We need a ready-to-fly small quadcopter with a nose camera and guards round its rotors. It is for teenagers and adults who are learning to fly at home and in calm, dry weather outdoors. They will bump into walls, and they want long flights and a live picture on their phone. The aircraft must hold its height by itself and show the pilot which end is the nose.

It works with our existing 2.4 GHz handset and phone app. Users change the battery by hand, without tools, and replace damaged rotor blades and guards at home with a small screwdriver at most. Handset, charging lead and spares are separate products.

| Item | Target or limit |
|---|---|
| Yearly volume | 60,000 |
| Size ready to fly | within 300 x 300 x 65 mm |
| Flying mass | at most 155 g |
| Supply | 3.7 V nominal |
| Electrical power in hover | 18.5 W |
| Flight time, hovering in still air | 24 minutes |
| Full-throttle lift at half charge | at least 15 % above weight |
| Blades to a flat wall, aircraft level and touching it | at least 8 mm |
| Thumb force to release the battery | at most 5 N |
| Drive cut after a rotor is blocked | within 0.5 s |
| Live picture | 1280 x 720 pixels |
| Class | EU C0 |

---

**What 24 minutes asks of the aircraft**

1. **Energy.** Hovering at 18.5 W for 0.4 h takes 7.4 Wh, which is 2,000 mAh at 3.7 V. The mean current is 18.5 / 3.7 = 5 A. I choose one lithium-polymer pouch cell of 53 x 23.5 x 14.8 mm and 39 g. The body is built round it.

2. **Load cases.** I plan for 139 g. Each rotor lifts 0.34 N in hover and about 0.50 N at full throttle. The other cases are a level bump into a wall, a landing on the feet and a blocked rotor.

**Large, slow rotors inside a 300 mm square**

3. **Diameter 115 mm.** Air power for a given lift falls as the diameter grows, so 75 mm rotors would need 115 / 75 = 1.5 times as much. Rotors of 130 mm, with the same gaps and guards, would nearly fill the 300 mm limit and save 12 % of the air power. They would also raise the peak torque from 5.5 to 6.2 mN m, which the motor barely gives (decision 4). At 115 mm the shafts stand 131 mm apart and the discs are 16 mm clear of each other.

4. **One gear stage.** The motor is a coreless brushed type, 8.5 x 16 mm, that runs at 53,000 rpm unloaded on 3.7 V. That makes about 3.7 / 5,550 = 0.67 mN m per ampere. Driving the rotor directly, it would draw 3.8 / 0.67 = 5.7 A in hover, against its 2.2 A rating. With 11 teeth on 50 the ratio is 4.55:
   - Peak torque at the motor is 5.5 / 4.55 = 1.21 mN m.
   - At 2.2 A it gives 1.47 mN m, before friction. The larger rotor would need 1.37.
   - At 7,600 rotor rpm the motor turns at 34,500 rpm.

5. **Teeth.** At module 0.3 the wheel's pitch radius is 7.5 mm, so the tooth force is 5.5 / 7.5 = 0.73 N. Over a 1.5 mm face, with a form factor near 0.3, the root stress is 0.73 / (1.5 x 0.3 x 0.3) = 5.4 MPa. A rotor blocked at 3 A raises it to 5.4 x 3 x 0.67 / 1.21 = 9 MPa. Whether the acetal wheel and the nylon pinion last at that, warm and over many flights, isn't shown: their fatigue limits must be compared and a pair run to its end.

**Keeping gears, motor and bearings in line**

6. **Motor beside the bearing tower, shaft down.** Hung under the gears, the can would end 8 mm above the floor, open to grass and knocks. Upright, it stands beside the tower under a hood that ends at z = 45.2, at least 5.5 mm below the lowest blade edge.

7. **Carriers in the upper shell.** Separate motor carriers would add four joints between motor, bearings and arm. I mould arms, towers and hoods as one ABS piece, so one tool sets every 9.15 mm centre distance. The motor sits in straight bands of 8.44 mm, 0.06 mm tight. A long drafted bore would grip at one end only. Warm ABS creeps, so grip and mesh are to be tested after repeated full-length flights.

8. **Shaft and lift path.** A 2 mm shaft of hardened stainless steel 420 runs in two 2 x 6 x 2.5 mm ball bearings, 12 mm apart face to face. Lift passes from the shaft through the wheel's hub into the lower bearing, and from there to a shoulder in the shell. End play is 0.3 mm. One M1 cross screw holds the propeller and carries its torque.

**Guards for walls**

9. **Open sectors.** Full hoops of this radius would be 137 mm across and collide at 131 mm spacing. They would also add about 10 g. I use polypropylene sectors of 101 degrees, facing outward. Their rim stands at radius 68.6 mm and the blade tips at 57.5 mm. Each guard has two 4 mm pegs and a snap hook, so it pulls off by hand.

**A battery that users can't connect wrongly**

10. **Cased pack.** A bare pouch on a lead is lighter, but users would pull on wires and dent the cell. The pack slides in from the tail on rails and meets a fixed two-pole plug. A separate bay cover keeps the wires out of its way.

11. **Latch.** A 9 x 1.7 mm ABS tongue under the pack drops a 0.8 mm barb into the belly. With a modulus of 2,300 MPa and the thumb 23.8 mm from the root, about 2.7 N frees it. The tongue meets its stop near 4 N, where strain is about 1 %.

**Feet that close the gearboxes**

12. **One polycarbonate piece per corner** is gear cover, leg and lamp housing. Its screws pass through the lower shell into the upper one, and landing loads reach the frame through the lower shell's ring. The lamps have clear lenses and are to be ordered in red for the front and green for the rear.

**Current, signals and wires**

13. **Board.** A four-layer FR4 board lies above the pack, with inertial and pressure sensors, receiver and four motor stages. Foam shields the pressure sensor from draughts. The controller holds each motor to 3 A and cuts all four after 0.3 s at that limit. The worst current is 4 x 3 + 0.35 + 0.06 = 12.4 A, so cell and battery connector are rated 15 A and their leads are AWG 20.

14. **Leads.** Each arm carries a motor pair and a lamp pair in AWG 28, with keyed plugs at the board. A fold in the lamp pair pays out 20 mm when a foot comes off. The video aerial lies in a clip on the rear right arm, on a coaxial lead.

15. **Stop circuit.** Left to the controller alone, the blades would turn on if it hung or if a motor transistor shorted. So one transistor on the board feeds all four motors, and a timer holds it on for 0.1 s after each pulse from the control loop. The loop stops its pulses when it cuts the motors, or when a motor that is switched off still draws current. A blocked rotor on a shorted transistor thus loses its drive after 0.3 + 0.1 = 0.4 s. At 4 milliohms and 8.8 A the stop transistor drops 0.035 V, which costs about 2 g of lift.

**Making 60,000 a year**

- Shells, bay cover, battery case, button and lens bezel: injection-moulded ABS. The shells part at z = 29, and most walls are 0.9 to 1.2 mm with draft.
- Propellers in two hands, and guards: moulded polypropylene.
- Feet: moulded polycarbonate, drawn along the leaning leg.
- Wheel and pinion: moulded acetal and PA6.
- Shaft: headed from wire, knurled, cross-drilled and tapped, hardened, then ground for the bearings.
- Flight board: etched in FR4, with its parts placed and reflowed.
- Foam pads and wire tape: die-cut.
- Bought: motors, bearings, cell, connectors, camera, video board, aerial, lamps, switch, pressure sensor, stop transistor with its timer, and 29 screws.

**Assembly, upside down in the upper shell**

1. Press in the bearings, then the motors with their pinions, then the shafts with their wheels.
2. Fit button, foam, boards, camera with bezel, and aerial.
3. Plug in and lay all leads. Screw on the bay cover and glue in the battery plug.
4. Fit the lower shell, which carries no wires; its rings pass over the hanging lamps.
5. Glue the lamps into the feet, tape their wires down and screw the feet on.
6. Turn it over. Snap in the guards and fit the propellers by hand of rotation.
7. Close the pack and slide it in.

For service, guards pull off and each propeller needs one screw.

**Check against the brief**

| Target | Verdict |
|---|---|
| 60,000 a year | Not shown yet: the processes suit it, but cavities and cycle times are to be worked out |
| 300 x 300 x 65 mm | Met: 268 x 268 x 57 mm, rotors at the top of their end play |
| 155 g | Met on paper: 139 g |
| 3.7 V nominal | Met: one cell |
| 18.5 W in hover | To be tested |
| 24 minutes | Missed: 24 minutes empties the cell, and keeping 10 % leaves 21.6 |
| 15 % lift reserve | To be tested: estimate 176 g at 3.8 V, 27 % over weight |
| 8 mm to a wall | Met: 68.6 - 57.5 = 11.1 mm |
| 5 N release | Latch met by calculation: about 4 N at the stop; pull on the plug to be tested |
| 0.5 s cut | To be tested: set to 0.3 s, and 0.4 s through the stop circuit. A rotor blocked at low throttle may draw under 3 A, so the limit must fall with the throttle |
| 1280 x 720 picture | Met by the ratings of camera and video board, both 720p |
| EU C0 | Mass and voltage met: 139 g under 250 g, 4.2 V under 24 V; speed, height limit and injury by the blades to be tested |
| Holds its height | To be tested: the pressure sensor is fitted, the control software isn't shown |
| Shows its nose | By lamp colour, which the parts list must still name |
| Existing handset and app | Open: radio and video protocols must be matched to both |

**Trade-offs, and what must still change**

- A cell a fifth larger would give a landing reserve. It adds 8 g before its larger case, and cuts the lift reserve to about 20 %. It also takes hover to 18.5 x (147 / 139)^1.5 = 20.1 W, over the target. With 10 % kept it would hover for 1.2 x 7.4 x 0.9 / 20.1 = 0.398 h, or 23.9 minutes, and a little less with that case: just short of 24. Question to the buyer: may hover draw more, or is a shorter flight enough?
- Lift falls to an estimated 163 g at 3.6 V, so climbing is weak late in the flight.
- The cell needs about 400 Wh per litre together with 12.4 A. Its supplier must prove both.
- The guards meet a flat wall before the blades do. How far they bend in a bump, and what the legs bear in a landing, must still be calculated; spokes or legs may have to grow thicker. Fingers and thin poles can still reach the blades. If the blades cut a dummy finger at full throttle, they need thicker, rounder edges before release. The instructions tell users to keep hands, hair and faces clear, and to draw out the pack before touching a blade.
- The stop circuit is still to be tested, with the controller hung and with a motor transistor shorted. It cuts all four motors at once, so an aircraft in the air falls.
- The lamps are glued into the feet, so they must be freed before the lower shell can come right off.

Release waits for all the open tests and sums above, first those of the stop circuit and the blades, and for the buyer's answer, since the cell sets the size of the body.

design.py (build123d, millimetres) builds the pieces and their assembly, and ends with product, the parts list, where each made piece names the folder of its shop programs. Its other words: bodies: what moves as one, the first standing still; joins: how the copies of a body hold; joints: a tree, each at 0 in the pose drawn; couples: gears, screws, belts and cables; cables: drawn only; order: each copy with the way it comes from, and how far; show: about six seconds of the product at work; limbs: a latch, tab or flap that bends as part of its piece; yearly: how many are made in a year; spec: the ratings, loads, sizes and flows of such a product; drives: what moves each axis; tools: tool points with their payload; balances: it walks, flies, swims or balances. Part 1 of 2:

FILE: design.py
"""Toy camera quadcopter with geared brushed motors and rotor guards. The nose points to -x, the left side to -y."""

import functools
import math
from itertools import accumulate

from build123d import *


# ---- Airframe
SPAN = 131  # between neighbouring rotor shafts
REACH = SPAN / math.sqrt(2)
ARMS = {"front left": 225, "front right": 135, "rear right": 45, "rear left": 315}  # headings
BLADE_ANGLES = (155, 31, 325, 52)
HANDS = (-1, 1, -1, 1)  # 1 turns anticlockwise from above
SEAM = 29  # height at which the shells meet
WALL, BELLY_WALL = 1.0, 1.2
DRAFT, BORE_DRAFT = 1.0, 0.7
UP, DOWN = 1, -1

# Hull: x, half width, back, belly, half width toward the belly
HULL = [(-39.5, 6, 36.5, 26.5, 6), (-38, 8.8, 38.8, 26, 8.8), (-34, 10.8, 41.4, 25, 10.6), (-27, 13, 44, 21.5, 12.7), (-18, 15.4, 45.8, 16.9, 15.3),
        (-8, 16.6, 46.7, 16.9, 15.3), (4, 17.3, 46.9, 16.9, 15.3), (16, 17.5, 46.1, 16.9, 15.3), (26, 17.1, 44.6, 16.9, 15.3), (35, 15.3, 41.8, 16.9, 15.3),
        (39, 12, 39.4, 18.5, 11.6), (41, 8.8, 37, 21.5, 8.4), (42, 5.5, 34.5, 24.5, 5.5)]
# Half of a section, as shares of its width and height; flank and crown meet in a crease along the shoulder
FLANK = [(1, 0), (0.975, 0.3), (0.935, 0.62), (0.885, 0.85)]
CROWN = [FLANK[-1], (0.72, 0.92), (0.38, 0.98), (0, 1)]
BELLY = [(1, 0), (0.99, 0.3), (0.965, 0.62), (0.89, 0.885), (0.68, 0.98), (0.34, 0.997), (0, 1)]
HULL_SECTIONS = 19
VENT_X, VENT_L, VENT_W, VENTS = -22.5, 5, 1.2, 5  # under the video board

# Arm and pod, about the rotor shaft, with x outward. Arm: x, half width, eaves, ridge, keel, ridge radius
ARM = [(-80, 7.2, 34, 41.5, 26.4, 3.0), (-11, 3.3, 31.6, 34.8, 25.8, 1.8)]
ARM_DRAFT, EAVES_R, KEEL_R, ARM_BLEND, ARM_WALL = 4, 2.0, 2.0, 2.0, 1.2
POD_R, POD_TOP, POD_BOTTOM, POD_SHOULDER, POD_DRAFT, RING_DRAFT, POD_WALL = 10.8, 35.3, 24.3, 2.0, 3, 7, 1.2
TOWER_R, TOWER_TOP = 4.45, 44
HOOD_R, HOOD_TOP, HOOD_NOSE_R, HOOD_NOSE, HOOD_RAKE = 5.6, 45.2, 2.4, 4.5, 6
WAY_R = 3.3  # the way for the motor's leads, over its cap and down behind it
EAR_R, EAR_ANGLE, EAR_D, EAR_Z, EAR_TOP = 9.8, 43, 3.2, 27.6, 32.4  # bosses for the screws that hold foot and ring to the upper pod
CLIP_X, CLIP_L, CLIP_GAP, CLIP_LIP, CLIP_TOP = -37.5, 11, 2.4, 1.0, 34  # aerial clip on the rear right arm
COAX_X, COAX_NOTCH = -58, 1.4

# ---- Screws
SCREW_D, SCREW_HEAD_D, SCREW_HEAD_H = 1.4, 2.7, 1.16
FOOT_SCREW, LONG_SCREW, SHORT_SCREW = 8, 5, 4
PILOT_D, CLEAR_D, BOSS_D, WELL_D = 1.1, 1.6, 3.2, 3.1
SHELL_SCREWS = (-62, -29)  # along each arm
SPIGOT_H, SEAT_Z, PILOT_TOPS = 0.6, 27.45, (37.2, 34.6)
FIT = 0.1  # between mouldings that locate each other
PRESS = 0.06  # on the diameter, where a straight seat grips a motor or a bearing

# ---- Drive
MODULE, PINION_TEETH, GEAR_TEETH, SHIFT, PRESSURE_ANGLE = 0.3, 11, 50, 0.35, 20
PINION_LASH, GEAR_LASH = 0.03, 0.07  # backlash, taken off the teeth
MOTOR_X = -MODULE * (PINION_TEETH + GEAR_TEETH) / 2
MOTOR_D, MOTOR_L, MOTOR_Z, MOTOR_SHAFT_D, MOTOR_SHAFT_L, MOTOR_NOSE_D = 8.5, 16, 27, 1.0, 3, 3.0
MOTOR_BORE, BAND, CRADLE_TOP = MOTOR_D - PRESS, 2.8, 33.3
CRADLE_END, SADDLE = 72, (95, 146)  # degrees round the can, from the gear's side
PINION_Z, PINION_W, PINION_BORE, FLUTE_D = 24.1, 2.4, 0.95, 0.4
GEAR_Z, GEAR_W, GEAR_WEB, GEAR_RIM_R, GEAR_HUB_D, GEAR_BORE = 24.9, 1.5, 1.0, 6.2, 4.4, 1.96
GEAR_HOLES, GEAR_HOLE_D, GEAR_HOLE_R = 5, 2.4, 4.2
SHAFT_D, SHAFT_L, SHAFT_Z, SHAFT_CHAMFER = 2.0, 29, 24.1, 0.15
KNURL_D, KNURL_L = 1.98, 2.8  # the gear's seat, 0.02 tight; the knurl's crests rise to 2.02 and bite into the hub
BEARING_D, BEARING_W, BEARING_Z, RACE_D, SHOULDER_D = 6.0, 2.5, 27, 3.0, 4.8  # MR62ZZ, 2 x 6 x 2.5
END_PLAY = 0.3

# ---- Propeller. Blade: radius, leading edge y and z, trailing edge y and z, camber, thickness
ROTOR_D = 115
BLADE = [(0, 4.6, 55.6, -4.6, 55.6, 0.4, 2.0), (4, 5.9, 56, -4.8, 54.5, 0.7, 1.8), (12, 6, 56.1, -9.8, 51.4, 1.2, 1.6), (58, 5.3, 56.1, -4.2, 53.9, 0.7, 1.2)]
BLADE_EDGE, TIP_R, TIP_RAKE = 0.8, 3.0, 2.0
HUB_D, HUB_TOP, HUB_BORE, DIMPLE_D = 4.2, 57, 2.04, 1.6
CROSS_Z, CROSS_D, CROSS_PITCH, CROSS_L, CROSS_HEAD_D, CROSS_HEAD_H, CROSS_SEAT = 46.8, 1.0, 0.25, 4, 1.8, 0.7, 1.9  # M1 x 4

# ---- Guard
GUARD_R, GUARD_ANGLE, GUARD_CORNER, GUARD_W, GUARD_H = 67, 50.5, 6, 3.2, 2.9
GUARD_Z, GUARD_RISE = 46.3, 7.6  # height of the bow, and the spokes' slope up to it
ROOT_IN, ROOT_OUT, GUSSET_R, BRIDGE_IN, BRIDGE_Z = 7, 11, 12.5, 7.2, 37.9
POST_D, POST_TOP = 4.6, 40.4
PEG_R, PEG_ANGLE, PEG_D, PEG_L, PEG_CORE_D, PEG_PLAY = 7, 54, 4, 5, 1.6, 0.04  # the pegs bear as much bending as the spokes
HOOK_X, HOOK_Z, HOOK_W, HOOK_T, HOOK_BARB, HOOK_SLOT = 6.7, 29.1, 4.5, 1.0, 0.45, 1.8  # the snap hook under the bridge

# ---- Foot
LEG_LEAN, LEG_ROOT, LEG_TIP, LEG_CORNER = 13, (7.4, 7.8), (5, 5.4), 1.2
PLATE_T, SOLE_T, LEG_WALL = 1.5, 1.2, 1.1
TROUGH_W, TROUGH_END, TROUGH_Z, GROOVE_W, GROOVE_H = 5.6, -13.8, 23.4, 2, 0.7  # the lamp's wires pass under the gears
TAPE_X, TAPE_L, TAPE_W, TAPE_T = -3.5, 15, 4.4, 0.15
LAMP_Z, LAMP_D, LAMP_SEAT_D = 16, 3.0, 3.1

# ---- Button, camera, aerial
BUTTON_X, BUTTON_D, BUTTON_TOP, BUTTON_FLANGE_D, BUTTON_SEAT, BUTTON_TRAVEL = 1.5, 9.3, 47.1, 11.2, 45.2, 0.25
RING_D, RING_W, RING_DEPTH = 5.4, 0.5, 0.2  # the groove in its face
BUTTON_PLAY = 0.35  # over the flange, so that the shell never holds the switch down
LENS_Z, BEZEL_D, BEZEL_T, NECK_D, BARREL_D = 31.5, 9, 1.2, 7, 5
CAMERA_X, CAMERA_W, CAMERA_T = -35.8, 8, 4
AERIAL_D, AERIAL_L, AERIAL_TIP_D, AERIAL_TIP_L, AERIAL_OUT = 3.6, 22, 2.6, 5, 13

# ---- Boards
BOARD_Z, BOARD_T = 39.5, 1.0
BOARD_X, BOARD_L, BOARD_W, BOARD_CORNER = 8, 38, 26, 2
COVER_HOLES, REAR_HOLES = [(-8, -10), (-8, 10)], [(20, -8), (20, 8)]  # the front screws hold the bay cover too
BOARD_HOLES = COVER_HOLES + REAR_HOLES
VIDEO_X, VIDEO_Z, VIDEO_W = -22.5, 38.7, 17
VIDEO_HOLES = [(-27, 0), (-16.5, 0)]
SWITCH_W, SWITCH_BODY, SWITCH_H, PLUNGER_D = 6, 2.4, 3.1, 3.5
BAROMETER, FOAM_W, FOAM_T, FOAM_SEAT, PAD_CORNER = (9.6, -6.2), 4.6, 3, 43.5, 1
BATTERY_PADS = [(-8.8, -3), (-8.8, 3)]
RADIO_PAD = (25.6, 5.8)
STOP_TRANSISTOR, STOP_TIMER = (-4.6, 0), (-4.6, 6.2)  # beside the battery's pads
THIN_WIRE, BATTERY_WIRE, COAX, RIBBON = 0.6, 1.8, 0.8, 0.3  # the wires are AWG 28 and AWG 20
BEND = 3  # least radius of a lead, in diameters

# Keyed sockets under the flight board, which take their plugs from below: ways, length, height with the plug in
MOTOR_HEADER, LAMP_HEADER, VIDEO_HEADER = (2, 4.5, 1.55), (2, 4.3, 1.4), (3, 4.5, 1.55)  # Molex Pico-EZmate, JST ACH, Molex Pico-EZmate
HEADER_PITCH, HEADER_WALL, HEADER_FLOOR = 1.2, 0.45, 0.3
HEADER_X, HEADER_Y, HEADER_STEP, VIDEO_HEADER_X = 6, 8.6, 5.8, 1.5  # four in a row along each edge

# ---- Battery pack and its bay
PACK_FRONT, PACK_W, PACK_BOTTOM, PACK_TOP, PACK_CORNER, PACK_WALL, PACK_LEAD = -18.5, 26, 19, 36.6, 2.7, 1.0, 1.0
PACK_NOSE, PACK_NOSE_W, PACK_NOSE_H, MOUTH_W, MOUTH_H = -24, 11, 7, 6, 2.6
PACK_SCREWS, LUG_T = [(-20.1, -7.2), (-20.1, 7.2), (38.6, 0)], 1.2  # two beside the nose, one in the tail
DOWELS, DOWEL_D, DOWEL_H = [(35.7, -13.5), (35.7, 13.5)], 1.0, 1.2  # they locate the lid's tail, as the socket does its nose
BAY_GAP, TAIL_X, TAIL_RAKE = 0.25, 34, 3
COVER_END, COVER_NOSE_W, COVER_SEAT, COVER_WALL = 33, 18.6, 38.3, 0.9
FLOOR_RAIL_Y, ROOF_RAIL_Y, RAIL_W, LEDGES, KEEPER_X, KEEPER_W = 8.8, 5, 0.9, (0, 28), 30, 8
CELL_L, CELL_W, CELL_T, CELL_R, CELL_X = 53, 23.5, 14.8, 1.5, -17.05  # 18.2 cm3, about 400 Wh a litre
PAD_L, PAD_W, PAD_T = 40, 14, 1
SOCKET_L, SOCKET_W, SOCKET_H, POLE_PITCH, POLE_D = 4.5, 9, 5, 3.5, 1.5
PLUG_X, PLUG_L, PLUG_WAIST = -26.6, 4.6, 7
# The pack's latch is a tongue under its floor, pressed up by the thumb. It needs 4 N on its ribs, and meets the heel at 1 % strain
LATCH_ROOT, LATCH_END, LATCH_W, LATCH_T, LATCH_Z, LATCH_SLOPE, LATCH_BEND = 14.5, 44, 9, 1.7, 17.65, 2.5, 5.2
CATCH_X, CATCH_W, CATCH_L, CATCH_H = 31, 6, 3, 0.8
THUMB_Z, LIP_Z, GRIP_RIBS, GRIP_PITCH, GRIP_RIB_W = 11.5, 9.5, 3, 2.3, 1.1
HEEL_END, HEEL_W, HEEL_Z, HEEL_WALL = 41.2, 14.4, 14.3, 1.5  # ribbed flats for two fingers, either side of the latch
KEEL_X, KEEL_Z = 9.5, 13.7  # the trough in the belly in which the tongue lies

LOW = (Align.CENTER, Align.CENTER, Align.MIN)
HIGH = (Align.CENTER, Align.CENTER, Align.MAX)
PODS = [Rot(0, 0, heading) * Pos(REACH, 0, 0) for heading in ARMS.values()]
REAR_RIGHT = PODS[2]
BOARD_TOP = BOARD_Z + BOARD_T
VIDEO_TOP = VIDEO_Z + BOARD_T
FLOOR = HULL[7][3] + BELLY_WALL
KEEL_FLOOR = KEEL_Z + BELLY_WALL
BAY_TOP = PACK_TOP + BAY_GAP


def tan(degrees):
    return math.tan(math.radians(degrees))


def polar(radius, degrees):
    return radius * math.cos(math.radians(degrees)), radius * math.sin(math.radians(degrees))


def level(z):
    return Plane.XY.offset(z)


def half(side):
    return Keep.TOP if side == UP else Keep.BOTTOM


EARS = [polar(EAR_R, way * EAR_ANGLE) for way in (-1, 1)]
PEGS = [polar(PEG_R, way * PEG_ANGLE) for way in (-1, 1)]


# ---------------------------------------------------------------- hull, arms and pods

def hull_line(column, x):
    """A column of the hull's table at x, on a curve that never overshoots its rows."""
    xs, values = [row[0] for row in HULL], [row[column] for row in HULL]
    rates = [(values[k + 1] - values[k]) / (xs[k + 1] - xs[k]) for k in range(len(xs) - 1)]
    slopes = [rates[0], *(2 * p * q / (p + q) if p * q > 0 else 0 for p, q in zip(rates, rates[1:])), rates[-1]]
    k = max(i for i in range(len(rates)) if i == 0 or xs[i] <= x)
    step = xs[k + 1] - xs[k]
    t = (x - xs[k]) / step
    return (1 - t) ** 2 * ((1 + 2 * t) * values[k] + t * step * slopes[k]) + t * t * ((3 - 2 * t) * values[k + 1] + (t - 1) * step * slopes[k + 1])


def inset(column, x, wall, way=1):
    """The same line, a wall's thickness further in."""
    return way * min(way * hull_line(column, x + dx) - dz for dz, dx in (polar(wall, a) for a in range(-90, 91, 5)))


@functools.cache
def hull(side, wall=0.0):
    """The hull above or below the seam, and 1 mm past it; with a wall, the room inside."""
    across = lambda points: [(-y, z) for y, z in points[::-1]]
    curves = [FLANK, CROWN + across(CROWN[:-1]), across(FLANK)] if side == UP else [BELLY + across(BELLY[:-1])]
    nose, tail, base = HULL[0][0] + wall, HULL[-1][0] - wall, SEAM - side
    sections = []
    for k in range(HULL_SECTIONS):
        x = (nose + tail) / 2 - (tail - nose) / 2 * math.cos(math.radians(10 + 160 * k / (HULL_SECTIONS - 1))) / math.cos(math.radians(10))
        width, height = inset(1, x, wall), inset(2 if side == UP else 3, x, wall, side) - base
        lean = -x / HULL[-1][0] * tan(2 * DRAFT)  # nose and tail faces have draft
        tuck = 0 if side == UP else inset(4, x, wall) - width
        edges = [Edge.make_spline([(x + lean * (abs(height) * z - 1), (width + tuck * z) * y, base + height * z) for y, z in curve],
                                  parameters=[0.0, *accumulate(map(math.dist, curve, curve[1:]))]) for curve in curves]
        sections.append(Wire([*edges, Edge.make_line(edges[-1] @ 1, edges[0] @ 0)]))
    return Solid.make_loft(sections)


def arm_width(x):
    (x0, w0, *_), (x1, w1, *_) = ARM
    return w0 + (w1 - w0) * (x - x0) / (x1 - x0)


def arm(side, wall=0.0):
    """A gabled arm above the seam, or its shallow trough below, and a little past the seam."""
    with BuildPart() as bar:
        for x, width, eaves, ridge, keel, ridge_r in ARM:
            edge = eaves if side == UP else keel
            flank = [(width + 2 * tan(ARM_DRAFT), SEAM - 2 * side), (width - abs(edge - SEAM) * tan(ARM_DRAFT), edge)]
            with BuildSketch(Plane.YZ.offset(x)) as section:
                corners = flank + [(0, ridge)] * (side == UP) + [(-y, z) for y, z in flank[::-1]]
                Polygon(*corners[::side], align=None)
                fillet(section.vertices().filter_by(lambda v: abs(v.Y - edge) < 1e-6), EAVES_R if side == UP else KEEL_R)
                if side == UP:
                    fillet(section.vertices().sort_by(Axis.Y)[-1], ridge_r)
                if wall:
                    offset(amount=-wall, kind=Kind.INTERSECTION)
        loft(ruled=True)
    return bar.part


def airframe(side):
    """The hull with its four arms blended into it, on one side of the seam."""
    with BuildPart() as frame:
        add([hull(side), *at_pods(arm(side))])
        split(bisect_by=level(SEAM), keep=half(side))
        skin = frame.faces().filter_by(GeomType.BSPLINE).sort_by(SortBy.AREA)[-3 if side == UP else -1:]
        roots = skin.edges().filter_by(lambda e: abs((e @ 0.5).Z - SEAM) > 0.01 and abs((e @ 0.5).X) < TAIL_X and e.length < TAIL_X)
        fillet(roots, ARM_BLEND)
    return frame.part


def egg(less=0.0, round_r=None):
    """Plan of the motor's hood: round the can, and pointed over the wire way."""
    big, small = round_r or HOOD_R - less, HOOD_NOSE_R - less
    angle = 180 - math.degrees(math.acos((big - small) / HOOD_NOSE))
    (x0, y0), (x1, y1) = polar(big, angle), polar(small, angle)
    with BuildSketch() as plan:
        with BuildLine(Pos(MOTOR_X, 0)):
            ThreePointArc((x0, -y0), (big, 0), (x0, y0))
            Line((x0, y0), (x1 - HOOD_NOSE, y1))
            ThreePointArc((x1 - HOOD_NOSE, y1), (-HOOD_NOSE - small, 0), (x1 - HOOD_NOSE, -y1))
            Line((x1 - HOOD_NOSE, -y1), (x0, -y0))
        make_face()
    return plan.sketch


def post(d, z0, z1, draft=DRAFT):
    """A round boss that is d across at z0, and grows by its draft toward z1."""
    with BuildPart() as boss:
        with BuildSketch(Plane.XZ):
            corners = [(0, z0), (d / 2, z0), (d / 2 + abs(z1 - z0) * tan(draft), z1), (0, z1)]
            Polygon(*corners[::1 if z1 > z0 else -1], align=None)
        revolve(axis=Axis.Z)
    return boss.part


def rib(length, width, z0, z1, draft=DRAFT):
    """A rib that is length by width at z0, and grows by its draft toward z1."""
    with BuildPart() as blade:
        for z, more in ((z0, 0), (z1, 2 * abs(z1 - z0) * tan(draft))):
            with BuildSketch(level(z)):
                Rectangle(length + more, width + more)
        loft(ruled=True)
    return blade.part


def hood_opening(floor):
    """What lies outboard of the hood's raked face, above a height."""
    with BuildPart() as wedge:
        with BuildSketch(Plane.XZ):
            Polygon((MOTOR_X + (HOOD_TOP - floor) * tan(HOOD_RAKE), floor), (0, floor), (0, HOOD_TOP + 1), (MOTOR_X - tan(HOOD_RAKE), HOOD_TOP + 1), align=None)
        extrude(amount=POD_R, both=True)
    return wedge.part


def upper_pod():
    """Outside of a pod above the seam: gear drum, bearing tower, motor hood and two screw ears."""
    with BuildPart() as drum:
        add(post(2 * POD_R, SEAM, POD_TOP, -POD_DRAFT))
        fillet(drum.edges().group_by(Axis.Z)[-1], POD_SHOULDER)
    with BuildPart() as tower:
        add(post(2 * TOWER_R, POD_TOP - WALL, TOWER_TOP, -DRAFT))
        fillet(tower.edges().group_by(Axis.Z)[-1], 0.5)
    with BuildPart() as hood:
        extrude(Pos(Z=SEAM) * egg(), amount=HOOD_TOP - SEAM, taper=DRAFT)
        fillet(hood.edges().group_by(Axis.Z)[-1], 1.2)
        add(hood_opening(CRADLE_TOP), mode=Mode.SUBTRACT)
    with BuildPart() as ear:
        add(post(EAR_D - FIT, SEAM, EAR_TOP, -POD_DRAFT))
        fillet(ear.edges().group_by(Axis.Z)[-1], 1.2)
    with BuildPart() as pod:
        add([drum.part, tower.part, hood.part, *(Pos(*at) * ear.part for at in EARS)])
    return pod.part


def bearing_tube(top):
    return Rot(0, 0, 180) * post(BEARING_D + 2 * WALL, BEARING_Z, top)


def ear_spigot():
    """The end of an ear, which reaches below the seam into a notch of the ring, and locates it."""
    with BuildPart() as spigot:
        add(post(EAR_D - FIT, SEAM, EAR_Z, -DRAFT))
        chamfer(spigot.edges().group_by(Axis.Z)[0], 0.2)
    return spigot.part


def round_can(start, end, *corners):
    """An outline of radius and height, swept through the same arc on either side of a motor's axis."""
    with BuildPart() as sectors:
        with BuildSketch(Plane.XZ.rotated((0, 0, start))):
            Polygon(*corners, align=None)
        revolve(axis=Axis.Z, revolution_arc=end - start)
        mirror(about=Plane.XZ)
    return sectors.part


def upper_limb_room():
    """Inside of an arm and its pod above the seam, less the bearing tube, motor sleeve, guard sockets, hook's ledge and screw bosses that stand in it."""
    with BuildPart() as sockets:
        with BuildSketch(level(POD_TOP)):
            with PolarLocations(PEG_R + 2, 2, -PEG_ANGLE, 4 * PEG_ANGLE):
                SlotCenterToCenter(4, PEG_D + 2 * WALL + 2 * FIT)
        extrude(amount=-PEG_L - WALL - FIT, taper=DRAFT)
    with BuildPart() as seat:
        # Three straight bands clamp the can: a cradle on the bearing tube, which sets the mesh, and opposite it the hood's top and the ring's saddle.
        # The seat ends in a stop under the hood.
        top, bore = MOTOR_Z + MOTOR_L, MOTOR_BORE / 2
        add([post(MOTOR_BORE, SEAM - 1, top, 0), post(MOTOR_BORE + 0.8, SEAM - 0.1, SEAM + 1.8, -14)])
        add(round_can(CRADLE_END, 170, (bore - 1, SEAM), (bore + 0.11, SEAM), (bore - 0.01, top - BAND + 1), (bore - 1, top - BAND + 1)))
        add(post(MOTOR_BORE, CRADLE_TOP, POD_TOP + 1, 3) & Pos(-MOTOR_X, 0) * hood_opening(CRADLE_TOP))
    sleeve = Pos(MOTOR_X, 0) * post(MOTOR_BORE + 2.4 * WALL, SEAM - 2, POD_TOP)
    ledge = Pos(HOOK_X - (WALL + FIT) / 2, 0) * rib(WALL, 2 * PEG_D, HOOK_Z + FIT, POD_TOP)
    with BuildPart() as room:
        add(post(2 * (POD_R - POD_WALL + tan(POD_DRAFT)), SEAM - 1, POD_TOP - POD_WALL, -POD_DRAFT))
        fillet(room.edges().group_by(Axis.Z)[-1], POD_SHOULDER - POD_WALL)
        add([bearing_tube(POD_TOP), sleeve, sockets.part, ledge], mode=Mode.SUBTRACT)
        add([Pos(*at) * post(EAR_D - FIT, SEAM - 2, POD_TOP, 0) for at in EARS], mode=Mode.SUBTRACT)
        add(arm(UP, ARM_WALL))
        add([Pos(x, 0) * post(BOSS_D, SEAM - 2, ARM[0][3]) for x in SHELL_SCREWS], mode=Mode.SUBTRACT)
        add(Pos(MOTOR_X, 0) * seat.part)
        extrude(Pos(Z=SEAM - 1) * egg(WALL, WAY_R), amount=HOOD_TOP - WALL - SEAM + 1, taper=BORE_DRAFT)
    return room.part


def upper_limb_bores():
    """Bearing seats, guard sockets and pilot holes, each with its lead-in, and the hook's slot."""
    top, low, lead, seat = TOWER_TOP, BEARING_Z, 0.25, (BEARING_D - PRESS) / 2
    with BuildPart() as bearing_bore:
        with BuildSketch(Plane.XZ):
            Polygon((0, low), (seat + lead, low), (seat, low + lead), (seat, low + BEARING_W), (SHOULDER_D / 2, low + BEARING_W), (SHOULDER_D / 2 - 0.2, POD_TOP),
                    (SHOULDER_D / 2, top - BEARING_W), (seat, top - BEARING_W), (seat, top - lead), (seat + lead, top), (0, top), align=None)
        revolve(axis=Axis.Z)
    sockets = [Pos(*at, POD_TOP) * Rot(180, 0, 0) * pilot(PEG_D + PEG_PLAY - PEG_L * tan(BORE_DRAFT), PEG_L + FIT) for at in PEGS]
    pilots = [Pos(x, 0, SEAM - SPIGOT_H) * pilot(PILOT_D, end - SEAM + SPIGOT_H) for x, end in zip(SHELL_SCREWS, PILOT_TOPS)]
    pilots += [Pos(*at, EAR_Z) * pilot(PILOT_D, POD_BOTTOM - PLATE_T + FOOT_SCREW + 0.5 - EAR_Z) for at in EARS]
    return [bearing_bore.part, *sockets, hook_slot(), *pilots]


def pilot(d, depth, lead=0.15):
    """A blind hole up from z = 0, with a lead-in; it is d across half way up."""
    more = depth / 2 * tan(BORE_DRAFT)
    with BuildPart() as hole:
        with BuildSketch(Plane.XZ):
            Polygon((0, -lead), (d / 2 + more + 2 * lead, -lead), (d / 2 + more, lead), (d / 2 - more, depth), (0, depth), align=None)
        revolve(axis=Axis.Z)
    return hole.part


def lower_pod():
    """Outside of a pod below the seam: a ring round the gears, which the foot closes."""
    with BuildPart() as ring:
        add(post(2 * POD_R, SEAM, POD_BOTTOM, -RING_DRAFT))
        extrude(Pos(Z=SEAM) * egg(), amount=POD_BOTTOM - SEAM, taper=RING_DRAFT)
        add([Pos(*at) * post(EAR_D - FIT, POD_BOTTOM, EAR_Z) for at in EARS])
    return ring.part


def lower_limb_room():
    over = tan(RING_DRAFT)
    with BuildPart() as room:
        add(post(2 * (POD_R - POD_WALL + over), SEAM + 1, POD_BOTTOM - 1, -RING_DRAFT))
        extrude(Pos(Z=SEAM + 1) * egg(WALL + FIT / 2 - over), amount=POD_BOTTOM - SEAM - 2, taper=RING_DRAFT)
        add(arm(DOWN, ARM_WALL))
        add([Pos(*at) * post(EAR_D - 0.2, EAR_Z, POD_BOTTOM - 2) for at in EARS], mode=Mode.SUBTRACT)
        add([Pos(x, 0) * post(WELL_D + 2 * WALL + FIT, SEAM + 2, POD_BOTTOM) for x in SHELL_SCREWS], mode=Mode.SUBTRACT)
        # a saddle with a lead-in takes the tooth force at the can's nose, and two ledges lie under its face
        can = MOTOR_D / 2
        add(Pos(MOTOR_X, 0) * round_can(*SADDLE, (can, MOTOR_Z - 1), (can + 1, MOTOR_Z - 1), (can + 1, SEAM), (can + 0.4, SEAM), (can, SEAM - 0.7)), mode=Mode.SUBTRACT)
        add([Pos(MOTOR_X - 1.6, way * 4.3) * rib(WALL, 3, MOTOR_Z - FIT, POD_BOTTOM - 2) for way in (-1, 1)], mode=Mode.SUBTRACT)
    return room.part


def ear_notch():
    return post(EAR_D + FIT / 2, EAR_Z, SEAM + 1, 2 * DRAFT)


def lower_limb_bores():
    """Screw wells with a recess for the upper shell's spigots, and notches and holes for its ears and their screws."""
    spigot, recess = BOSS_D / 2 + FIT / 2, SEAM - SPIGOT_H
    with BuildPart() as well:
        with BuildSketch(Plane.XZ):
            Polygon((0, POD_BOTTOM), (WELL_D / 2 + 0.05, POD_BOTTOM), (WELL_D / 2, SEAT_Z), (CLEAR_D / 2, SEAT_Z), (CLEAR_D / 2, recess), (spigot, recess),
                    (spigot + FIT, SEAM + 1), (0, SEAM + 1), align=None)
        revolve(axis=Axis.Z)
    return [*(Pos(x, 0) * well.part for x in SHELL_SCREWS), *(Pos(*at) * cut for at in EARS for cut in (ear_notch(), post(CLEAR_D, POD_BOTTOM - 1, SEAM, DRAFT / 2)))]


def at_pods(*shapes):
    return [pod * shape for pod in PODS for shape in shapes]


# ---------------------------------------------------------------- openings of the shells

def tail_opening(gap=0.0):
    """What the shells give up to the battery's end cap; with a gap, the cap's own room."""
    top, bottom, behind = BAY_TOP - gap, KEEL_Z - 1, HULL[-1][0] + 2
    with BuildPart() as notch:
        with BuildSketch(Plane.XZ):
            Polygon((behind, bottom), (behind, top), *[(TAIL_X + gap + abs(z - SEAM) * tan(TAIL_RAKE), z) for z in (top, SEAM, bottom)], align=None)
        extrude(amount=HULL[7][1], both=True)
    return notch.part


def pack_loft(side, stations):
    """The battery case's section on one side of the seam, and a little past it, through stations of x and growth."""
    with BuildPart() as prism:
        for x, more in stations:
            edge, width = (PACK_TOP if side == UP else PACK_BOTTOM) + side * more, PACK_W / 2 + more
            flank = [(width + 2 * tan(DRAFT), SEAM - 2 * side), (width - abs(edge - SEAM) * tan(DRAFT), edge)]
            with BuildSketch(Plane.YZ.offset(x)) as section:
                Polygon(*(flank + [(-y, z) for y, z in flank[::-1]])[::side], align=None)
                fillet(section.vertices().filter_by(lambda v: abs(v.Y - edge) < 1e-6), PACK_CORNER + more)
        loft(ruled=True)
    return prism.part


def pack_prism(side, x0, x1, more=0.0, lead=PACK_LEAD):
    """That section, grown by more, from a chamfered front at x0 to x1."""
    with BuildPart() as prism:
        add(pack_loft(side, [(x0 - 0.3, more - lead - 0.2), (x0 + 1.5 * lead, more), (x1, more)]))
        split(bisect_by=Plane((x0, 0, SEAM), z_dir=(1, 0, -side * tan(DRAFT))), keep=Keep.TOP)
    return prism.part


def plug_notch(side):
    """Half of the seat for the battery plug's waist, with a lead-in."""
    with BuildPart() as notch:
        add([Pos(PLUG_X, 0) * rib(PLUG_L, PLUG_WAIST + FIT, SEAM + side * (SOCKET_H + FIT) / 2, SEAM - side),
             Pos(PLUG_X, 0) * rib(PLUG_L, PLUG_WAIST, SEAM + side * 0.8, SEAM - side, 30)])
    return notch.part


def lens_notch(side):
    """Seat of the bezel's neck: a U in the upper shell, a shallow saddle in the lower."""
    radius, front = NECK_D / 2 + FIT / 2, HULL[0][0] - 1
    with BuildPart() as notch:
        with BuildSketch(Plane.YZ.offset(front)):
            with Locations((0, LENS_Z)):
                Circle(radius)
                if side == UP:
                    Rectangle(2 * radius, radius, align=(Align.CENTER, Align.MAX))
        extrude(amount=CAMERA_X - front)
    return notch.part


ARM_TAPER = math.degrees(math.atan2(ARM[0][1] - ARM[1][1], ARM[1][0] - ARM[0][0]))
CLIP = REAR_RIGHT * Pos(CLIP_X, -arm_width(CLIP_X)) * Rot(0, 0, ARM_TAPER)  # on the arm's rear flank
AERIAL_Z = SEAM + AERIAL_D / 2


def aerial_groove():
    with BuildPart() as groove:
        with BuildSketch(Plane.YZ):
            with Locations((-CLIP_GAP, AERIAL_Z)):
                Circle((AERIAL_D + FIT) / 2)
                Rectangle(AERIAL_D + FIT, AERIAL_D, align=(Align.CENTER, Align.MAX))
        extrude(amount=CLIP_L / 2 + 1, both=True)
    return CLIP * groove.part


def coax_notch():
    return REAR_RIGHT * Pos(COAX_X, -arm_width(COAX_X) + WALL / 2) * rib(2 * COAX_NOTCH, 3 * WALL, SEAM + COAX_NOTCH, SEAM - 1, 3)


def hook_slot():
    return Pos(HOOK_X + FIT + HOOK_SLOT / 2, 0) * rib(HOOK_SLOT, HOOK_W + 0.6, POD_TOP + 0.1, POD_TOP - POD_WALL - 0.1)


def catch_window():
    """The hole in the keel into which the latch's barb drops."""
    return Pos(CATCH_X - CATCH_L / 2 - 0.15, 0) * rib(CATCH_L + 0.6, CATCH_W + 1.2, KEEL_Z, KEEL_FLOOR + FIT, 0)


def keel(wall=0.0):
    """The trough under the belly for the pack's latch; with a wall, its inside."""
    with BuildPart() as trough:
        with BuildSketch(level(KEEL_Z + wall)):
            with Locations((KEEL_X + wall, 0)):
                RectangleRounded(TAIL_X + 6 - KEEL_X, HEEL_W - 2 * wall, 3 - wall, align=(Align.MIN, Align.CENTER))
        extrude(amount=FLOOR - KEEL_Z - BELLY_WALL / 2 + wall / 2, taper=-3 * DRAFT)
        fillet(trough.edges().group_by(Axis.Z)[0], 1.5 - wall)
    return trough.part


def lengthwise(width, *corners):
    """A rail or tongue of this outline in x and z."""
    with BuildPart() as bar:
        with BuildSketch(Plane.XZ):
            Polygon(*corners, align=None)
        extrude(amount=width / 2, both=True)
    return bar.part


# ---------------------------------------------------------------- shells

@functools.cache
def make_upper_shell():
    roof, boards = BUTTON_TOP + 1, ((BOARD_HOLES, BOARD_TOP), (VIDEO_HOLES, VIDEO_TOP))
    with BuildPart() as foam_seat:
        add(post(FOAM_W, FOAM_SEAT, roof))
        add(post(FOAM_W - 2 * RAIL_W, FOAM_SEAT, roof, -DRAFT), mode=Mode.SUBTRACT)
    with BuildPart() as clip:
        add(Pos(0, (2.5 - CLIP_GAP - CLIP_LIP) / 2) * rib(CLIP_L, 2.5 + CLIP_GAP + CLIP_LIP, CLIP_TOP, SEAM))
        fillet(clip.edges().group_by(Axis.Z)[-1], 0.6)
    with BuildPart() as cabin:
        add(hull(UP, WALL))
        # bosses for both boards, seats for button and foam, a rib over the bay cover, rails that lead the pack in, and the camera's stop and cheeks
        add([Pos(*at) * post(BOSS_D, z, roof) for holes, z in boards for at in holes], mode=Mode.SUBTRACT)
        add([Pos(BUTTON_X, 0) * post(BUTTON_FLANGE_D + WALL, BUTTON_SEAT, roof), Pos(*BAROMETER) * foam_seat.part], mode=Mode.SUBTRACT)
        add(Pos(KEEPER_X, 0) * rib(RAIL_W, KEEPER_W, BAY_TOP + COVER_WALL, roof, DRAFT / 2), mode=Mode.SUBTRACT)
        add([Pos(TAIL_X + 4.8, way * ROOF_RAIL_Y) * rib(10, RAIL_W, BAY_TOP, roof, DRAFT / 2) for way in (-1, 1)], mode=Mode.SUBTRACT)
        add(Pos(CAMERA_X - 0.65, 0) * rib(0.9, 2 * HULL[2][1], LENS_Z, roof, DRAFT / 2), mode=Mode.SUBTRACT)
        add([Pos(CAMERA_X + 1, way * (CAMERA_W / 2 + 0.52)) * rib(3, 0.9, LENS_Z - 1, roof, DRAFT / 2) for way in (-1, 1)], mode=Mode.SUBTRACT)
    with BuildPart() as shell:
        add([airframe(UP), *at_pods(upper_pod()), CLIP * clip.part])
        add(at_pods(upper_limb_room()), mode=Mode.SUBTRACT)
        add(cabin.part, mode=Mode.SUBTRACT)
        # bearing tubes and locating spigots reach below the seam
        add(at_pods(bearing_tube(SEAM), *(Pos(x, 0) * post(BOSS_D, SEAM - SPIGOT_H, SEAM, 0) for x in SHELL_SCREWS)))
        add(at_pods(*(Pos(*at) * ear_spigot() for at in EARS)))
        add(at_pods(*upper_limb_bores()), mode=Mode.SUBTRACT)
        add([Pos(x, y, z) * pilot(PILOT_D, min(SHORT_SCREW - BOARD_T + 0.55, hull_line(2, x) - WALL - z)) for holes, z in boards for x, y in holes], mode=Mode.SUBTRACT)
        with Locations((BUTTON_X, 0, BUTTON_SEAT - 1)):
            Cylinder(BUTTON_D / 2 + 0.2, 5, align=LOW, mode=Mode.SUBTRACT)
        add([tail_opening(), lens_notch(UP), aerial_groove(), coax_notch()], mode=Mode.SUBTRACT)
    return shell.part


@functools.cache
def make_lower_shell():
    under = FLOOR - 3
    ledge = Pos(0, (WALL - CLIP_GAP - CLIP_LIP) / 2) * rib(CLIP_L - 2, WALL + CLIP_GAP + CLIP_LIP, SEAM - WALL, SEAM)  # under the aerial
    top, mouth = PACK_BOTTOM - FIT, TAIL_X + WALL
    floor_rail = lengthwise(RAIL_W, (PACK_FRONT - 2, under), (mouth, under), (mouth, FLOOR), (mouth - 3, top), (PACK_FRONT - 2, top))
    with BuildPart() as plug_wall:
        add(Pos(PLUG_X, 0) * rib(COVER_WALL, COVER_NOSE_W, SEAM, under, DRAFT / 2))
        add(plug_notch(DOWN), mode=Mode.SUBTRACT)
    with BuildPart() as bay:
        add(hull(DOWN, BELLY_WALL))
        # the pack slides on two rails; four ledges carry the bay cover, and stand back from the pack's way
        add([plug_wall.part, *(Pos(0, way * FLOOR_RAIL_Y) * floor_rail for way in (-1, 1))], mode=Mode.SUBTRACT)
        add([Pos(x, way * (PACK_W / 2 + 2 * BAY_GAP + 3)) * rib(RAIL_W, 6, SEAM, under, DRAFT / 2) for x in LEDGES for way in (-1, 1)], mode=Mode.SUBTRACT)
    with BuildPart() as shell:
        add([airframe(DOWN), *at_pods(lower_pod()), CLIP * ledge, keel()])
        add(at_pods(lower_limb_room()), mode=Mode.SUBTRACT)
        add(bay.part, mode=Mode.SUBTRACT)
        add(keel(BELLY_WALL), mode=Mode.SUBTRACT)
        add(at_pods(*lower_limb_bores()), mode=Mode.SUBTRACT)
        add([tail_opening(), lens_notch(DOWN), catch_window()], mode=Mode.SUBTRACT)
        with BuildSketch(level(under)):
            with Locations((VENT_X, 0)):
                with GridLocations(0, 2 * VENT_W, 1, VENTS):
                    SlotOverall(VENT_L, VENT_W)
        extrude(amount=SEAM - under, mode=Mode.SUBTRACT)
    return shell.part


def cover_nose(more=0.0):
    return pack_nose(UP, PLUG_X + COVER_WALL / 2 - more, PACK_FRONT + 2, COVER_NOSE_W + 2 * more, PACK_NOSE_H + 2 * (BAY_GAP + more))


def cover_end():
    return tail_opening(COVER_END - TAIL_X)


@functools.cache
def make_bay_cover():
    """Roof and sides of the battery bay: it guides the pack all the way in, keeps the wires out of its way, and holds the battery plug."""
    with BuildPart() as cover:
        add([pack_prism(UP, PACK_FRONT - BAY_GAP - COVER_WALL, TAIL_X, BAY_GAP + COVER_WALL, PACK_LEAD + 0.4), cover_nose(COVER_WALL)])
        split(bisect_by=level(SEAM), keep=Keep.TOP)
        add([Pos(*at) * post(WELL_D + 2 * COVER_WALL, BOARD_Z, PACK_TOP - 1) for at in COVER_HOLES])
        add([pack_prism(UP, PACK_FRONT - BAY_GAP, TAIL_X + 1, BAY_GAP), cover_nose(), plug_notch(UP), cover_end()], mode=Mode.SUBTRACT)
        add(pack_loft(UP, [(COVER_END - 0.7, BAY_GAP - 0.1), (TAIL_X, BAY_GAP + 0.6)]), mode=Mode.SUBTRACT)  # a flared mouth
        add([Pos(*at) * cut for at in COVER_HOLES for cut in (post(WELL_D, COVER_SEAT, PACK_TOP - 1), post(CLEAR_D, COVER_SEAT - 1, BOARD_TOP, 0))], mode=Mode.SUBTRACT)
        add(Pos(*VIDEO_HOLES[1]) * post(WELL_D, PACK_TOP - 1, VIDEO_Z, 0), mode=Mode.SUBTRACT)  # room for a screw's head
    return cover.part


# ---------------------------------------------------------------- propeller, guard, foot

def blade_stations(hand):
    """Both blades from tip to tip: x, the two edges (y, z) from -y to +y, camber, thickness."""
    out = []
    for way, rows in ((-1, BLADE[:0:-1]), (1, BLADE)):
        for r, lead_y, lead_z, trail_y, trail_z, camber, thick in rows:
            out.append((way * r, *sorted([(way * hand * lead_y, lead_z), (way * hand * trail_y, trail_z)]), camber, thick))
    return out


def cross_hole():
    """The cross screw's way through the hub, and the flat for its head."""
    with BuildPart() as hole:
        with Locations(Location((0, 0, CROSS_Z), (-90, 0, 0))):
            Cylinder(CROSS_D / 2 + 0.03, 2 * HUB_D)
        with Locations(Location((0, CROSS_SEAT, CROSS_Z), (-90, 0, 0))):
            Cylinder(CROSS_HEAD_D / 2 + 0.15, HUB_D, align=LOW)
    return hole.part


@functools.cache
def propeller(hand):
    tip, foot = ROTOR_D / 2, TOWER_TOP + END_PLAY
    lead, trail = BLADE[-1][1] + 0.4, BLADE[-1][3] - 0.3
    with BuildPart() as prop:
        for x, (y0, z0), (y1, z1), camber, thick in blade_stations(hand):
            y, z, edge = (y0 + y1) / 2, (z0 + z1) / 2 + camber, BLADE_EDGE / 2
            with BuildSketch(Plane.YZ.offset(x)):
                with BuildLine():
                    ThreePointArc((y0, z0 - edge), (y, z - thick / 2), (y1, z1 - edge))
                    Line((y1, z1 - edge), (y1, z1 + edge))
                    ThreePointArc((y1, z1 + edge), (y, z + thick / 2), (y0, z0 + edge))
                    Line((y0, z0 + edge), (y0, z0 - edge))
                make_face()
        loft(ruled=True)
        # raked tips with round corners
        with BuildSketch(level(foot)) as plan:
            end = [(tip - 9, trail - 9), (tip, trail), (tip - TIP_RAKE, lead), (tip - 9, lead + 1), (0, 2 * lead + 4)]
            Polygon(*[(way * x, way * hand * y) for way in (1, -1) for x, y in end][::hand], align=None)
            fillet(plan.vertices().filter_by(lambda v: abs(abs(v.X) - tip + TIP_RAKE) < 1e-6), TIP_R)
            fillet(plan.vertices().filter_by(lambda v: abs(abs(v.X) - tip) < 1e-6), TIP_R)
        extrude(amount=HUB_TOP + 1 - foot, mode=Mode.INTERSECT)
        with BuildSketch(Plane.XZ):
            bore, shaft_top = HUB_BORE / 2, SHAFT_Z + SHAFT_L + 0.3
            Polygon((bore + 0.15, foot), (RACE_D / 2 + 0.2, foot), (HUB_D / 2 - 0.05, foot + 0.5), (HUB_D / 2 + 0.06, HUB_TOP - 1), (0, HUB_TOP - 1),
                    (0, shaft_top), (bore, shaft_top), (bore, foot + 0.15), align=None)
        revolve(axis=Axis.Z)
        with Locations((0, 0, HUB_TOP)):
            Hole(DIMPLE_D / 2, 2.4)
        add(cross_hole(), mode=Mode.SUBTRACT)
    return prop.part


def make_propeller_cw():
    return propeller(-1)


def make_propeller_ccw():
    return propeller(1)


def guard_height(r):
    return GUARD_Z - (GUARD_R - r) * tan(GUARD_RISE)


def hook_slab():
    return rib(4 * HOOK_X, HOOK_W, HOOK_Z - 2, POST_TOP)


def make_guard():
    far, h = GUARD_R + GUARD_W, GUARD_H / 2
    with BuildSketch() as centre:
        Polygon((0, 0), polar(2 * far, -GUARD_ANGLE), polar(2 * far, GUARD_ANGLE), align=None)
        Circle(GUARD_R, mode=Mode.INTERSECT)
        fillet(centre.vertices().filter_by(lambda v: abs(v.Y) > GUARD_R / 2), GUARD_CORNER)
    with BuildPart() as hook:
        # it snaps under a ledge in the pod; the barb's back slopes, so that a firm pull takes the guard off
        top, lean = BRIDGE_Z + h - 0.6, (BRIDGE_Z - HOOK_Z) * tan(DRAFT)
        add(lengthwise(2 * HOOK_W, (HOOK_X + 0.3, HOOK_Z - 1.7), (HOOK_X + HOOK_T, HOOK_Z - 1.7), (HOOK_X + HOOK_T + lean, top), (HOOK_X + lean, top),
                       (HOOK_X, HOOK_Z + FIT), (HOOK_X - HOOK_BARB, HOOK_Z - FIT), (HOOK_X - HOOK_BARB, HOOK_Z - 0.4)))
        add(hook_slab(), mode=Mode.INTERSECT)
    with BuildPart() as pillar:
        add([post(POST_D, BRIDGE_Z, POST_TOP, -DRAFT), post(POST_D, BRIDGE_Z, POD_TOP, -DRAFT), post(PEG_D, POD_TOP, POD_TOP - PEG_L, -BORE_DRAFT)])
        fillet(pillar.edges().group_by(Axis.Z)[-1], 0.6)
        chamfer(pillar.edges().group_by(Axis.Z)[0], 0.3)
    with BuildPart() as guard:
        # spokes and bow lie on a shallow cone; each spoke ends in a post on the pod
        with BuildSketch(Plane.XZ):
            Polygon((ROOT_IN, POD_TOP), (ROOT_OUT - 1.6, POD_TOP), (ROOT_OUT, BRIDGE_Z - h - 0.1), (GUSSET_R, guard_height(GUSSET_R) - h), (far, guard_height(far) - h),
                    (far, guard_height(far) + h), (ROOT_IN, guard_height(ROOT_IN) + h), align=None)
        revolve(axis=Axis.Z)
        with BuildSketch():
            add(offset(centre.sketch, GUARD_W / 2, mode=Mode.PRIVATE))
            add(offset(centre.sketch, -GUARD_W / 2, mode=Mode.PRIVATE), mode=Mode.SUBTRACT)
        extrude(amount=2 * GUARD_Z, mode=Mode.INTERSECT)
        fillet(guard.edges().filter_by(lambda e: e.length > GUARD_CORNER and math.hypot(*tuple(e @ 0.5)[:2]) > 2 * GUSSET_R), 0.7)
        with BuildSketch(Plane.XZ.rotated((0, 0, -GUARD_ANGLE))):
            with Locations(((BRIDGE_IN + ROOT_OUT) / 2, BRIDGE_Z)):
                RectangleRounded(ROOT_OUT - BRIDGE_IN, GUARD_H, 0.6)
        revolve(axis=Axis.Z, revolution_arc=2 * GUARD_ANGLE)
        add([hook.part, *(Pos(*at) * pillar.part for at in PEGS)])
        add([Pos(*at) * post(PEG_CORE_D, BRIDGE_Z - 1, HOOK_Z, BORE_DRAFT) for at in PEGS], mode=Mode.SUBTRACT)
    return guard.part


def on_leg(z):
    """The point of the leg's axis at a height."""
    return Vector(z * tan(LEG_LEAN), 0, z)


LEG = on_leg(1).normalized()
LAMP = Location(on_leg(LAMP_Z), (0, 180 + LEG_LEAN, 0))


def make_foot():
    under, shrink = POD_BOTTOM - PLATE_T, (SEAM - POD_BOTTOM) * tan(RING_DRAFT)
    leg_size = lambda z, wall=0: [tip + (root - tip) * z / under - 2 * wall for root, tip in zip(LEG_ROOT, LEG_TIP)]
    leg_x, slant = on_leg(under).X, 1 / LEG.Z
    with BuildPart() as foot:
        # cover under the gears; its edges and holes lean with the leg, which is the way it leaves the mould
        with BuildSketch(level(under)):
            with Locations((on_leg(-PLATE_T / 2).X, 0)):
                Circle(POD_R - shrink)
                add(egg(shrink))
                with Locations(*EARS):
                    Circle(EAR_D / 2 + 0.4)
                    Circle(CLEAR_D / 2 + 0.15, mode=Mode.SUBTRACT)
        extrude(amount=PLATE_T * slant, dir=LEG)
        with BuildSketch(level(POD_BOTTOM)):
            with Locations((MOTOR_X, 0)):  # two lugs centre the cover's tail in the ring
                with GridLocations(0, TROUGH_W + WALL + FIT, 1, 2):
                    Rectangle(1.2, WALL)
        extrude(amount=0.8 * slant, dir=LEG)
        with BuildSketch(level(under)):
            with Locations(((TROUGH_END - 0.7 + leg_x) / 2, 0)):
                SlotOverall(leg_x - TROUGH_END + 0.7, TROUGH_W + 2)
        extrude(amount=TROUGH_Z - GROOVE_H - LEG_WALL - under, taper=30)
        for z in (0, under):
            with BuildSketch(Plane(on_leg(z))):
                RectangleRounded(*leg_size(z), LEG_CORNER)
        loft(ruled=True)
        # a trough clears hub and pinion; the wires lie in a groove in its floor, under a tape
        for z, width, depth, end in ((POD_BOTTOM, TROUGH_W, POD_BOTTOM - TROUGH_Z, TROUGH_END), (TROUGH_Z, GROOVE_W, GROOVE_H, TROUGH_END + 0.5)):
            with BuildSketch(level(z)):
                with Locations(((end + leg_x + 2) / 2, 0)):
                    SlotOverall(leg_x + 2 - end, width)
            extrude(amount=-depth, taper=20, mode=Mode.SUBTRACT)
        # hollow leg, with a shoulder and a seat for the lamp
        for z in (LAMP_Z + 0.6, POD_BOTTOM + 0.1):
            with BuildSketch(Plane(on_leg(z))):
                RectangleRounded(*leg_size(z, LEG_WALL), LEG_CORNER / 2)
        loft(ruled=True, mode=Mode.SUBTRACT)
        with BuildSketch(Plane(on_leg(LAMP_Z), x_dir=(0, 1, 0), z_dir=Vector(0, 1, 0).cross(LEG))):
            Polygon((0, 2), (0, SOLE_T - LAMP_Z), (1.3, SOLE_T - LAMP_Z), (LAMP_SEAT_D / 2, -4), (LAMP_SEAT_D / 2, -1), (2.05, -1), (2.15, 2), align=None)
        revolve(axis=Axis(on_leg(0), LEG), mode=Mode.SUBTRACT)
    return foot.part

# ---------------------------------------------------------------- drive

def teeth(count, shift, lash):
    """An involute wheel's outline, with a tooth on +x."""
    pitch = MODULE * count / 2
    base, tip, root = pitch * math.cos(math.radians(PRESSURE_ANGLE)), pitch + MODULE * (1 + shift), pitch - MODULE * (1.4 - shift)
    involute = lambda r: math.sqrt((r / base) ** 2 - 1) - math.acos(base / r)
    thick = MODULE * (math.pi / 2 + 2 * shift * tan(PRESSURE_ANGLE)) - lash
    spread = lambda r: math.degrees(thick / 2 / pitch + involute(pitch) - involute(max(r, base)))
    flank, step = (root, (root + tip) / 2, tip), 360 / count
    with BuildSketch() as outline:
        with BuildLine():
            for k in range(count):
                for way in (-1, 1):
                    ThreePointArc(*[polar(r, k * step + way * spread(r)) for r in flank])
                Line(polar(tip, k * step - spread(tip)), polar(tip, k * step + spread(tip)))
                Line(polar(root, k * step + spread(root)), polar(root, (k + 1) * step - spread(root)))
        make_face()
    return outline.sketch


def make_spur_gear():
    top = GEAR_Z + GEAR_W
    with BuildPart() as gear:
        extrude(Pos(Z=GEAR_Z) * teeth(GEAR_TEETH, -SHIFT, GEAR_LASH), amount=GEAR_W, dir=(0, 0, 1))
        with Locations((0, 0, GEAR_Z + GEAR_WEB)):
            Cylinder(GEAR_RIM_R, GEAR_W, align=LOW, mode=Mode.SUBTRACT)
            with PolarLocations(GEAR_HOLE_R, GEAR_HOLES):
                Hole(GEAR_HOLE_D / 2)
        # the hub's nose bears on the lower bearing's inner ring, and carries the lift
        with BuildSketch(Plane.XZ):
            Polygon((0, SHAFT_Z), (GEAR_HUB_D / 2, SHAFT_Z), (GEAR_HUB_D / 2, top), (RACE_D / 2 + 0.2, BEARING_Z), (0, BEARING_Z), align=None)
        revolve(axis=Axis.Z)
        with Locations((0, 0, BEARING_Z)):
            CounterSinkHole(GEAR_BORE / 2, GEAR_BORE / 2 + 0.12)
    return gear.part


def make_pinion():
    with BuildPart() as pinion:
        extrude(teeth(PINION_TEETH, SHIFT, PINION_LASH), amount=PINION_W, dir=(0, 0, 1))
        with Locations((0, 0, PINION_W)):
            CounterSinkHole(PINION_BORE / 2, PINION_BORE / 2 + 0.2)
            with PolarLocations(MOTOR_SHAFT_D / 2 - FLUTE_D / 4, 3):  # three flutes leave lands that give to the shaft
                Hole(FLUTE_D / 2)
    return pinion.part


def make_rotor_shaft():
    with BuildPart() as shaft:
        Cylinder(KNURL_D / 2, KNURL_L, align=LOW)  # knurled for the gear
        with Locations((0, 0, KNURL_L)):
            Cylinder(SHAFT_D / 2, SHAFT_L - KNURL_L, align=LOW)
        ends = shaft.edges().filter_by(GeomType.CIRCLE).sort_by(Axis.Z)
        chamfer([ends[0], ends[-1]], SHAFT_CHAMFER)
        with Locations(Location((0, 0, CROSS_Z - SHAFT_Z), (-90, 0, 0))):
            Hole(CROSS_D / 2)  # M1
    return shaft.part


def make_bearing_outer():
    with BuildPart() as ring:
        Cylinder(BEARING_D / 2, BEARING_W, align=LOW)
        chamfer(ring.edges().filter_by(GeomType.CIRCLE), 0.15)
        with Locations((0, 0, 0), (0, 0, BEARING_W)):
            Cylinder(SHOULDER_D / 2, 0.4, mode=Mode.SUBTRACT)  # the shields lie back
        Hole(RACE_D / 2 + 0.05)
    return ring.part


def make_bearing_inner():
    with BuildPart() as ring:
        Cylinder(RACE_D / 2, BEARING_W, align=LOW)
        Hole(SHAFT_D / 2)
    return ring.part


def make_motor_can():
    with BuildPart() as can:
        Cylinder(MOTOR_D / 2, MOTOR_L, align=HIGH)
        fillet(can.edges().group_by(Axis.Z)[-1], 0.4)
        Cylinder(MOTOR_NOSE_D / 2, 0.4, align=LOW)
        with Locations((0, 0, -MOTOR_L)):
            Cylinder(MOTOR_D / 2 - 0.5, 0.8, mode=Mode.SUBTRACT)  # the brush cap lies inside the rim
        with Locations((0, 0, 0.4)):
            Hole(MOTOR_SHAFT_D / 2 + 0.03, MOTOR_L - 1.5)
    return can.part


def make_motor_shaft():
    with BuildPart() as shaft:
        with Locations((0, 0, MOTOR_SHAFT_L)):
            Cylinder(MOTOR_SHAFT_D / 2, MOTOR_SHAFT_L + MOTOR_L - 3, align=HIGH)
        chamfer(shaft.edges().group_by(Axis.Z)[-1], 0.1)
    return shaft.part


def make_cross_screw():
    with BuildPart() as screw:
        Cylinder(CROSS_HEAD_D / 2, CROSS_HEAD_H, align=LOW)
        fillet(screw.edges().group_by(Axis.Z)[-1], 0.25)
        with Locations((0, 0, CROSS_HEAD_H)):
            Box(2 * CROSS_HEAD_D, 0.3, CROSS_HEAD_H, mode=Mode.SUBTRACT)
        Cylinder(CROSS_D / 2, CROSS_L, align=HIGH)
        chamfer(screw.edges().group_by(Axis.Z)[0], 0.15)
    return screw.part


def make_tapping_screw(length):
    with BuildPart() as screw:
        with BuildSketch(Plane.XZ):
            Polygon((0, -length), (0.15, -length), (SCREW_D / 2, 0.8 * SCREW_D - length), (SCREW_D / 2, 0), (SCREW_HEAD_D / 2, 0), (SCREW_HEAD_D / 2, 0.67),
                    (0.95, SCREW_HEAD_H), (0, SCREW_HEAD_H), align=None)
        revolve(axis=Axis.Z)
        with Locations((0, 0, SCREW_HEAD_H)):
            Box(1.4, 0.35, 1.2, mode=Mode.SUBTRACT)
            Box(0.35, 1.4, 1.2, mode=Mode.SUBTRACT)
    return screw.part


# ---------------------------------------------------------------- button, camera, boards

def make_button():
    stem, under = BOARD_TOP + SWITCH_H, BUTTON_SEAT - BUTTON_PLAY
    with BuildPart() as button:
        with BuildSketch(Plane.XZ):
            rim, inner = BUTTON_D / 2, BUTTON_D / 2 - WALL
            with BuildLine():
                Polyline((0, BUTTON_TOP), (0, stem), (1.1, stem), (1.15, BUTTON_TOP - 1.1), (inner, BUTTON_TOP - 1.3), (inner + 0.05, under - 0.9), (BUTTON_FLANGE_D / 2, under - 0.9),
                         (BUTTON_FLANGE_D / 2, under), (rim, under), (rim - 0.03, BUTTON_TOP - 0.6), (rim - 0.3, BUTTON_TOP - 0.3))
                TangentArc((0, BUTTON_TOP), (rim - 0.3, BUTTON_TOP - 0.3), tangent=(1, 0))
            make_face()
        revolve(axis=Axis.Z)
        with BuildSketch(level(BUTTON_TOP - RING_DEPTH - FIT)):
            Circle(RING_D / 2)
            Circle(RING_D / 2 - RING_W, mode=Mode.SUBTRACT)
        extrude(amount=1, mode=Mode.SUBTRACT)
    return button.part


BEZEL_X = HULL[0][0] - 0.05


def make_lens_bezel():
    """Its axis is z, and the ring's back lies on z = 0."""
    neck = CAMERA_X - BEZEL_X
    with BuildPart() as bezel:
        with BuildSketch(Plane.XZ) as section:
            Polygon((BARREL_D / 2 + 0.2, -neck), (NECK_D / 2 - 0.04, -neck), (NECK_D / 2, 0), (BEZEL_D / 2, 0), (BEZEL_D / 2 - 0.05, BEZEL_T), (BARREL_D / 2 + 0.5, BEZEL_T),
                    ((BARREL_D + FIT) / 2, BEZEL_T - 0.5), ((BARREL_D + FIT) / 2, 0.2 - neck), align=None)
            fillet(section.vertices().group_by(Axis.Y)[-1].sort_by(Axis.X)[-1], 0.6)
        revolve(axis=Axis.Z)
    return bezel.part


def make_camera():
    """It looks along z, and the front of its body lies on z = 0."""
    barrel = CAMERA_X - BEZEL_X + 0.6
    with BuildPart() as camera:
        Box(CAMERA_W, CAMERA_W, CAMERA_T, align=HIGH)
        fillet(camera.edges().filter_by(Axis.Z), 0.8)
        Cylinder(BARREL_D / 2, barrel, align=LOW)
        chamfer(camera.edges().group_by(Axis.Z)[-1], 0.2)
        with Locations((0, 0, barrel)):
            CounterSinkHole(0.9, 1.6, 0.6, 130)
    return camera.part


def make_video_board():
    with BuildPart() as board:
        with BuildSketch():
            with Locations((VIDEO_X, 0)):
                RectangleRounded(VIDEO_W, VIDEO_W, 2)
            with Locations(*VIDEO_HOLES):
                Circle(CLEAR_D / 2, mode=Mode.SUBTRACT)
        extrude(amount=BOARD_T)
        with Locations((VIDEO_X + 0.75, 0, BOARD_T)):
            Box(6.4, 13, 1.6, align=LOW)  # shield over the Wi-Fi chip
        with Locations((VIDEO_X - VIDEO_W / 2 + 1, 0, 0)):
            Box(1.8, 10, 1.0, align=HIGH)  # socket for the camera's ribbon
        with Locations((VIDEO_X, -3.5, 0)):
            Box(4, 5, 0.9, align=HIGH)  # flash memory
        with Locations((VIDEO_X, 6, 0)):
            Cylinder(1, 1.2, align=HIGH)  # aerial socket
    return board.part


def make_aerial():
    """Its axis is z; the tip of its sleeve lies on z = 0."""
    with BuildPart() as aerial:
        Cylinder(AERIAL_TIP_D / 2, AERIAL_TIP_L + 1, align=HIGH)
        fillet(aerial.edges().group_by(Axis.Z)[-1], 0.8)
        with Locations((0, 0, -AERIAL_TIP_L)):
            Cylinder(AERIAL_D / 2, AERIAL_L, align=HIGH)
        chamfer(aerial.edges().filter_by(GeomType.CIRCLE).group_by(SortBy.RADIUS)[-1], 0.3)
    return aerial.part


def make_lamp():
    with BuildPart() as lamp:
        Cylinder(LAMP_D / 2, 5.16, align=LOW)
        fillet(lamp.edges().group_by(Axis.Z)[-1], LAMP_D / 2 - 0.01)
        Cylinder(1.9, 1, align=LOW)
        with GridLocations(0, 2.5, 1, 2):
            Box(0.5, 0.5, 4, align=HIGH)
    return lamp.part


def make_flight_board():
    with BuildPart() as board:
        with BuildSketch():
            with Locations((BOARD_X, 0)):
                RectangleRounded(BOARD_L, BOARD_W, BOARD_CORNER)
            with Locations(*BOARD_HOLES):
                Circle(CLEAR_D / 2, mode=Mode.SUBTRACT)
        extrude(amount=BOARD_T)
    return board.part


def make_switch_body():
    side = SWITCH_W / 2
    with BuildPart() as body:
        Box(SWITCH_W, SWITCH_W, SWITCH_BODY, align=LOW)
        with Locations((0, 0, SWITCH_BODY)):
            Hole(PLUNGER_D / 2 + 0.1, 1.3)
        with GridLocations(2 * side + 1.4, 4.5, 2, 2):
            Box(1.6, 0.7, 0.3, align=LOW)
    return body.part
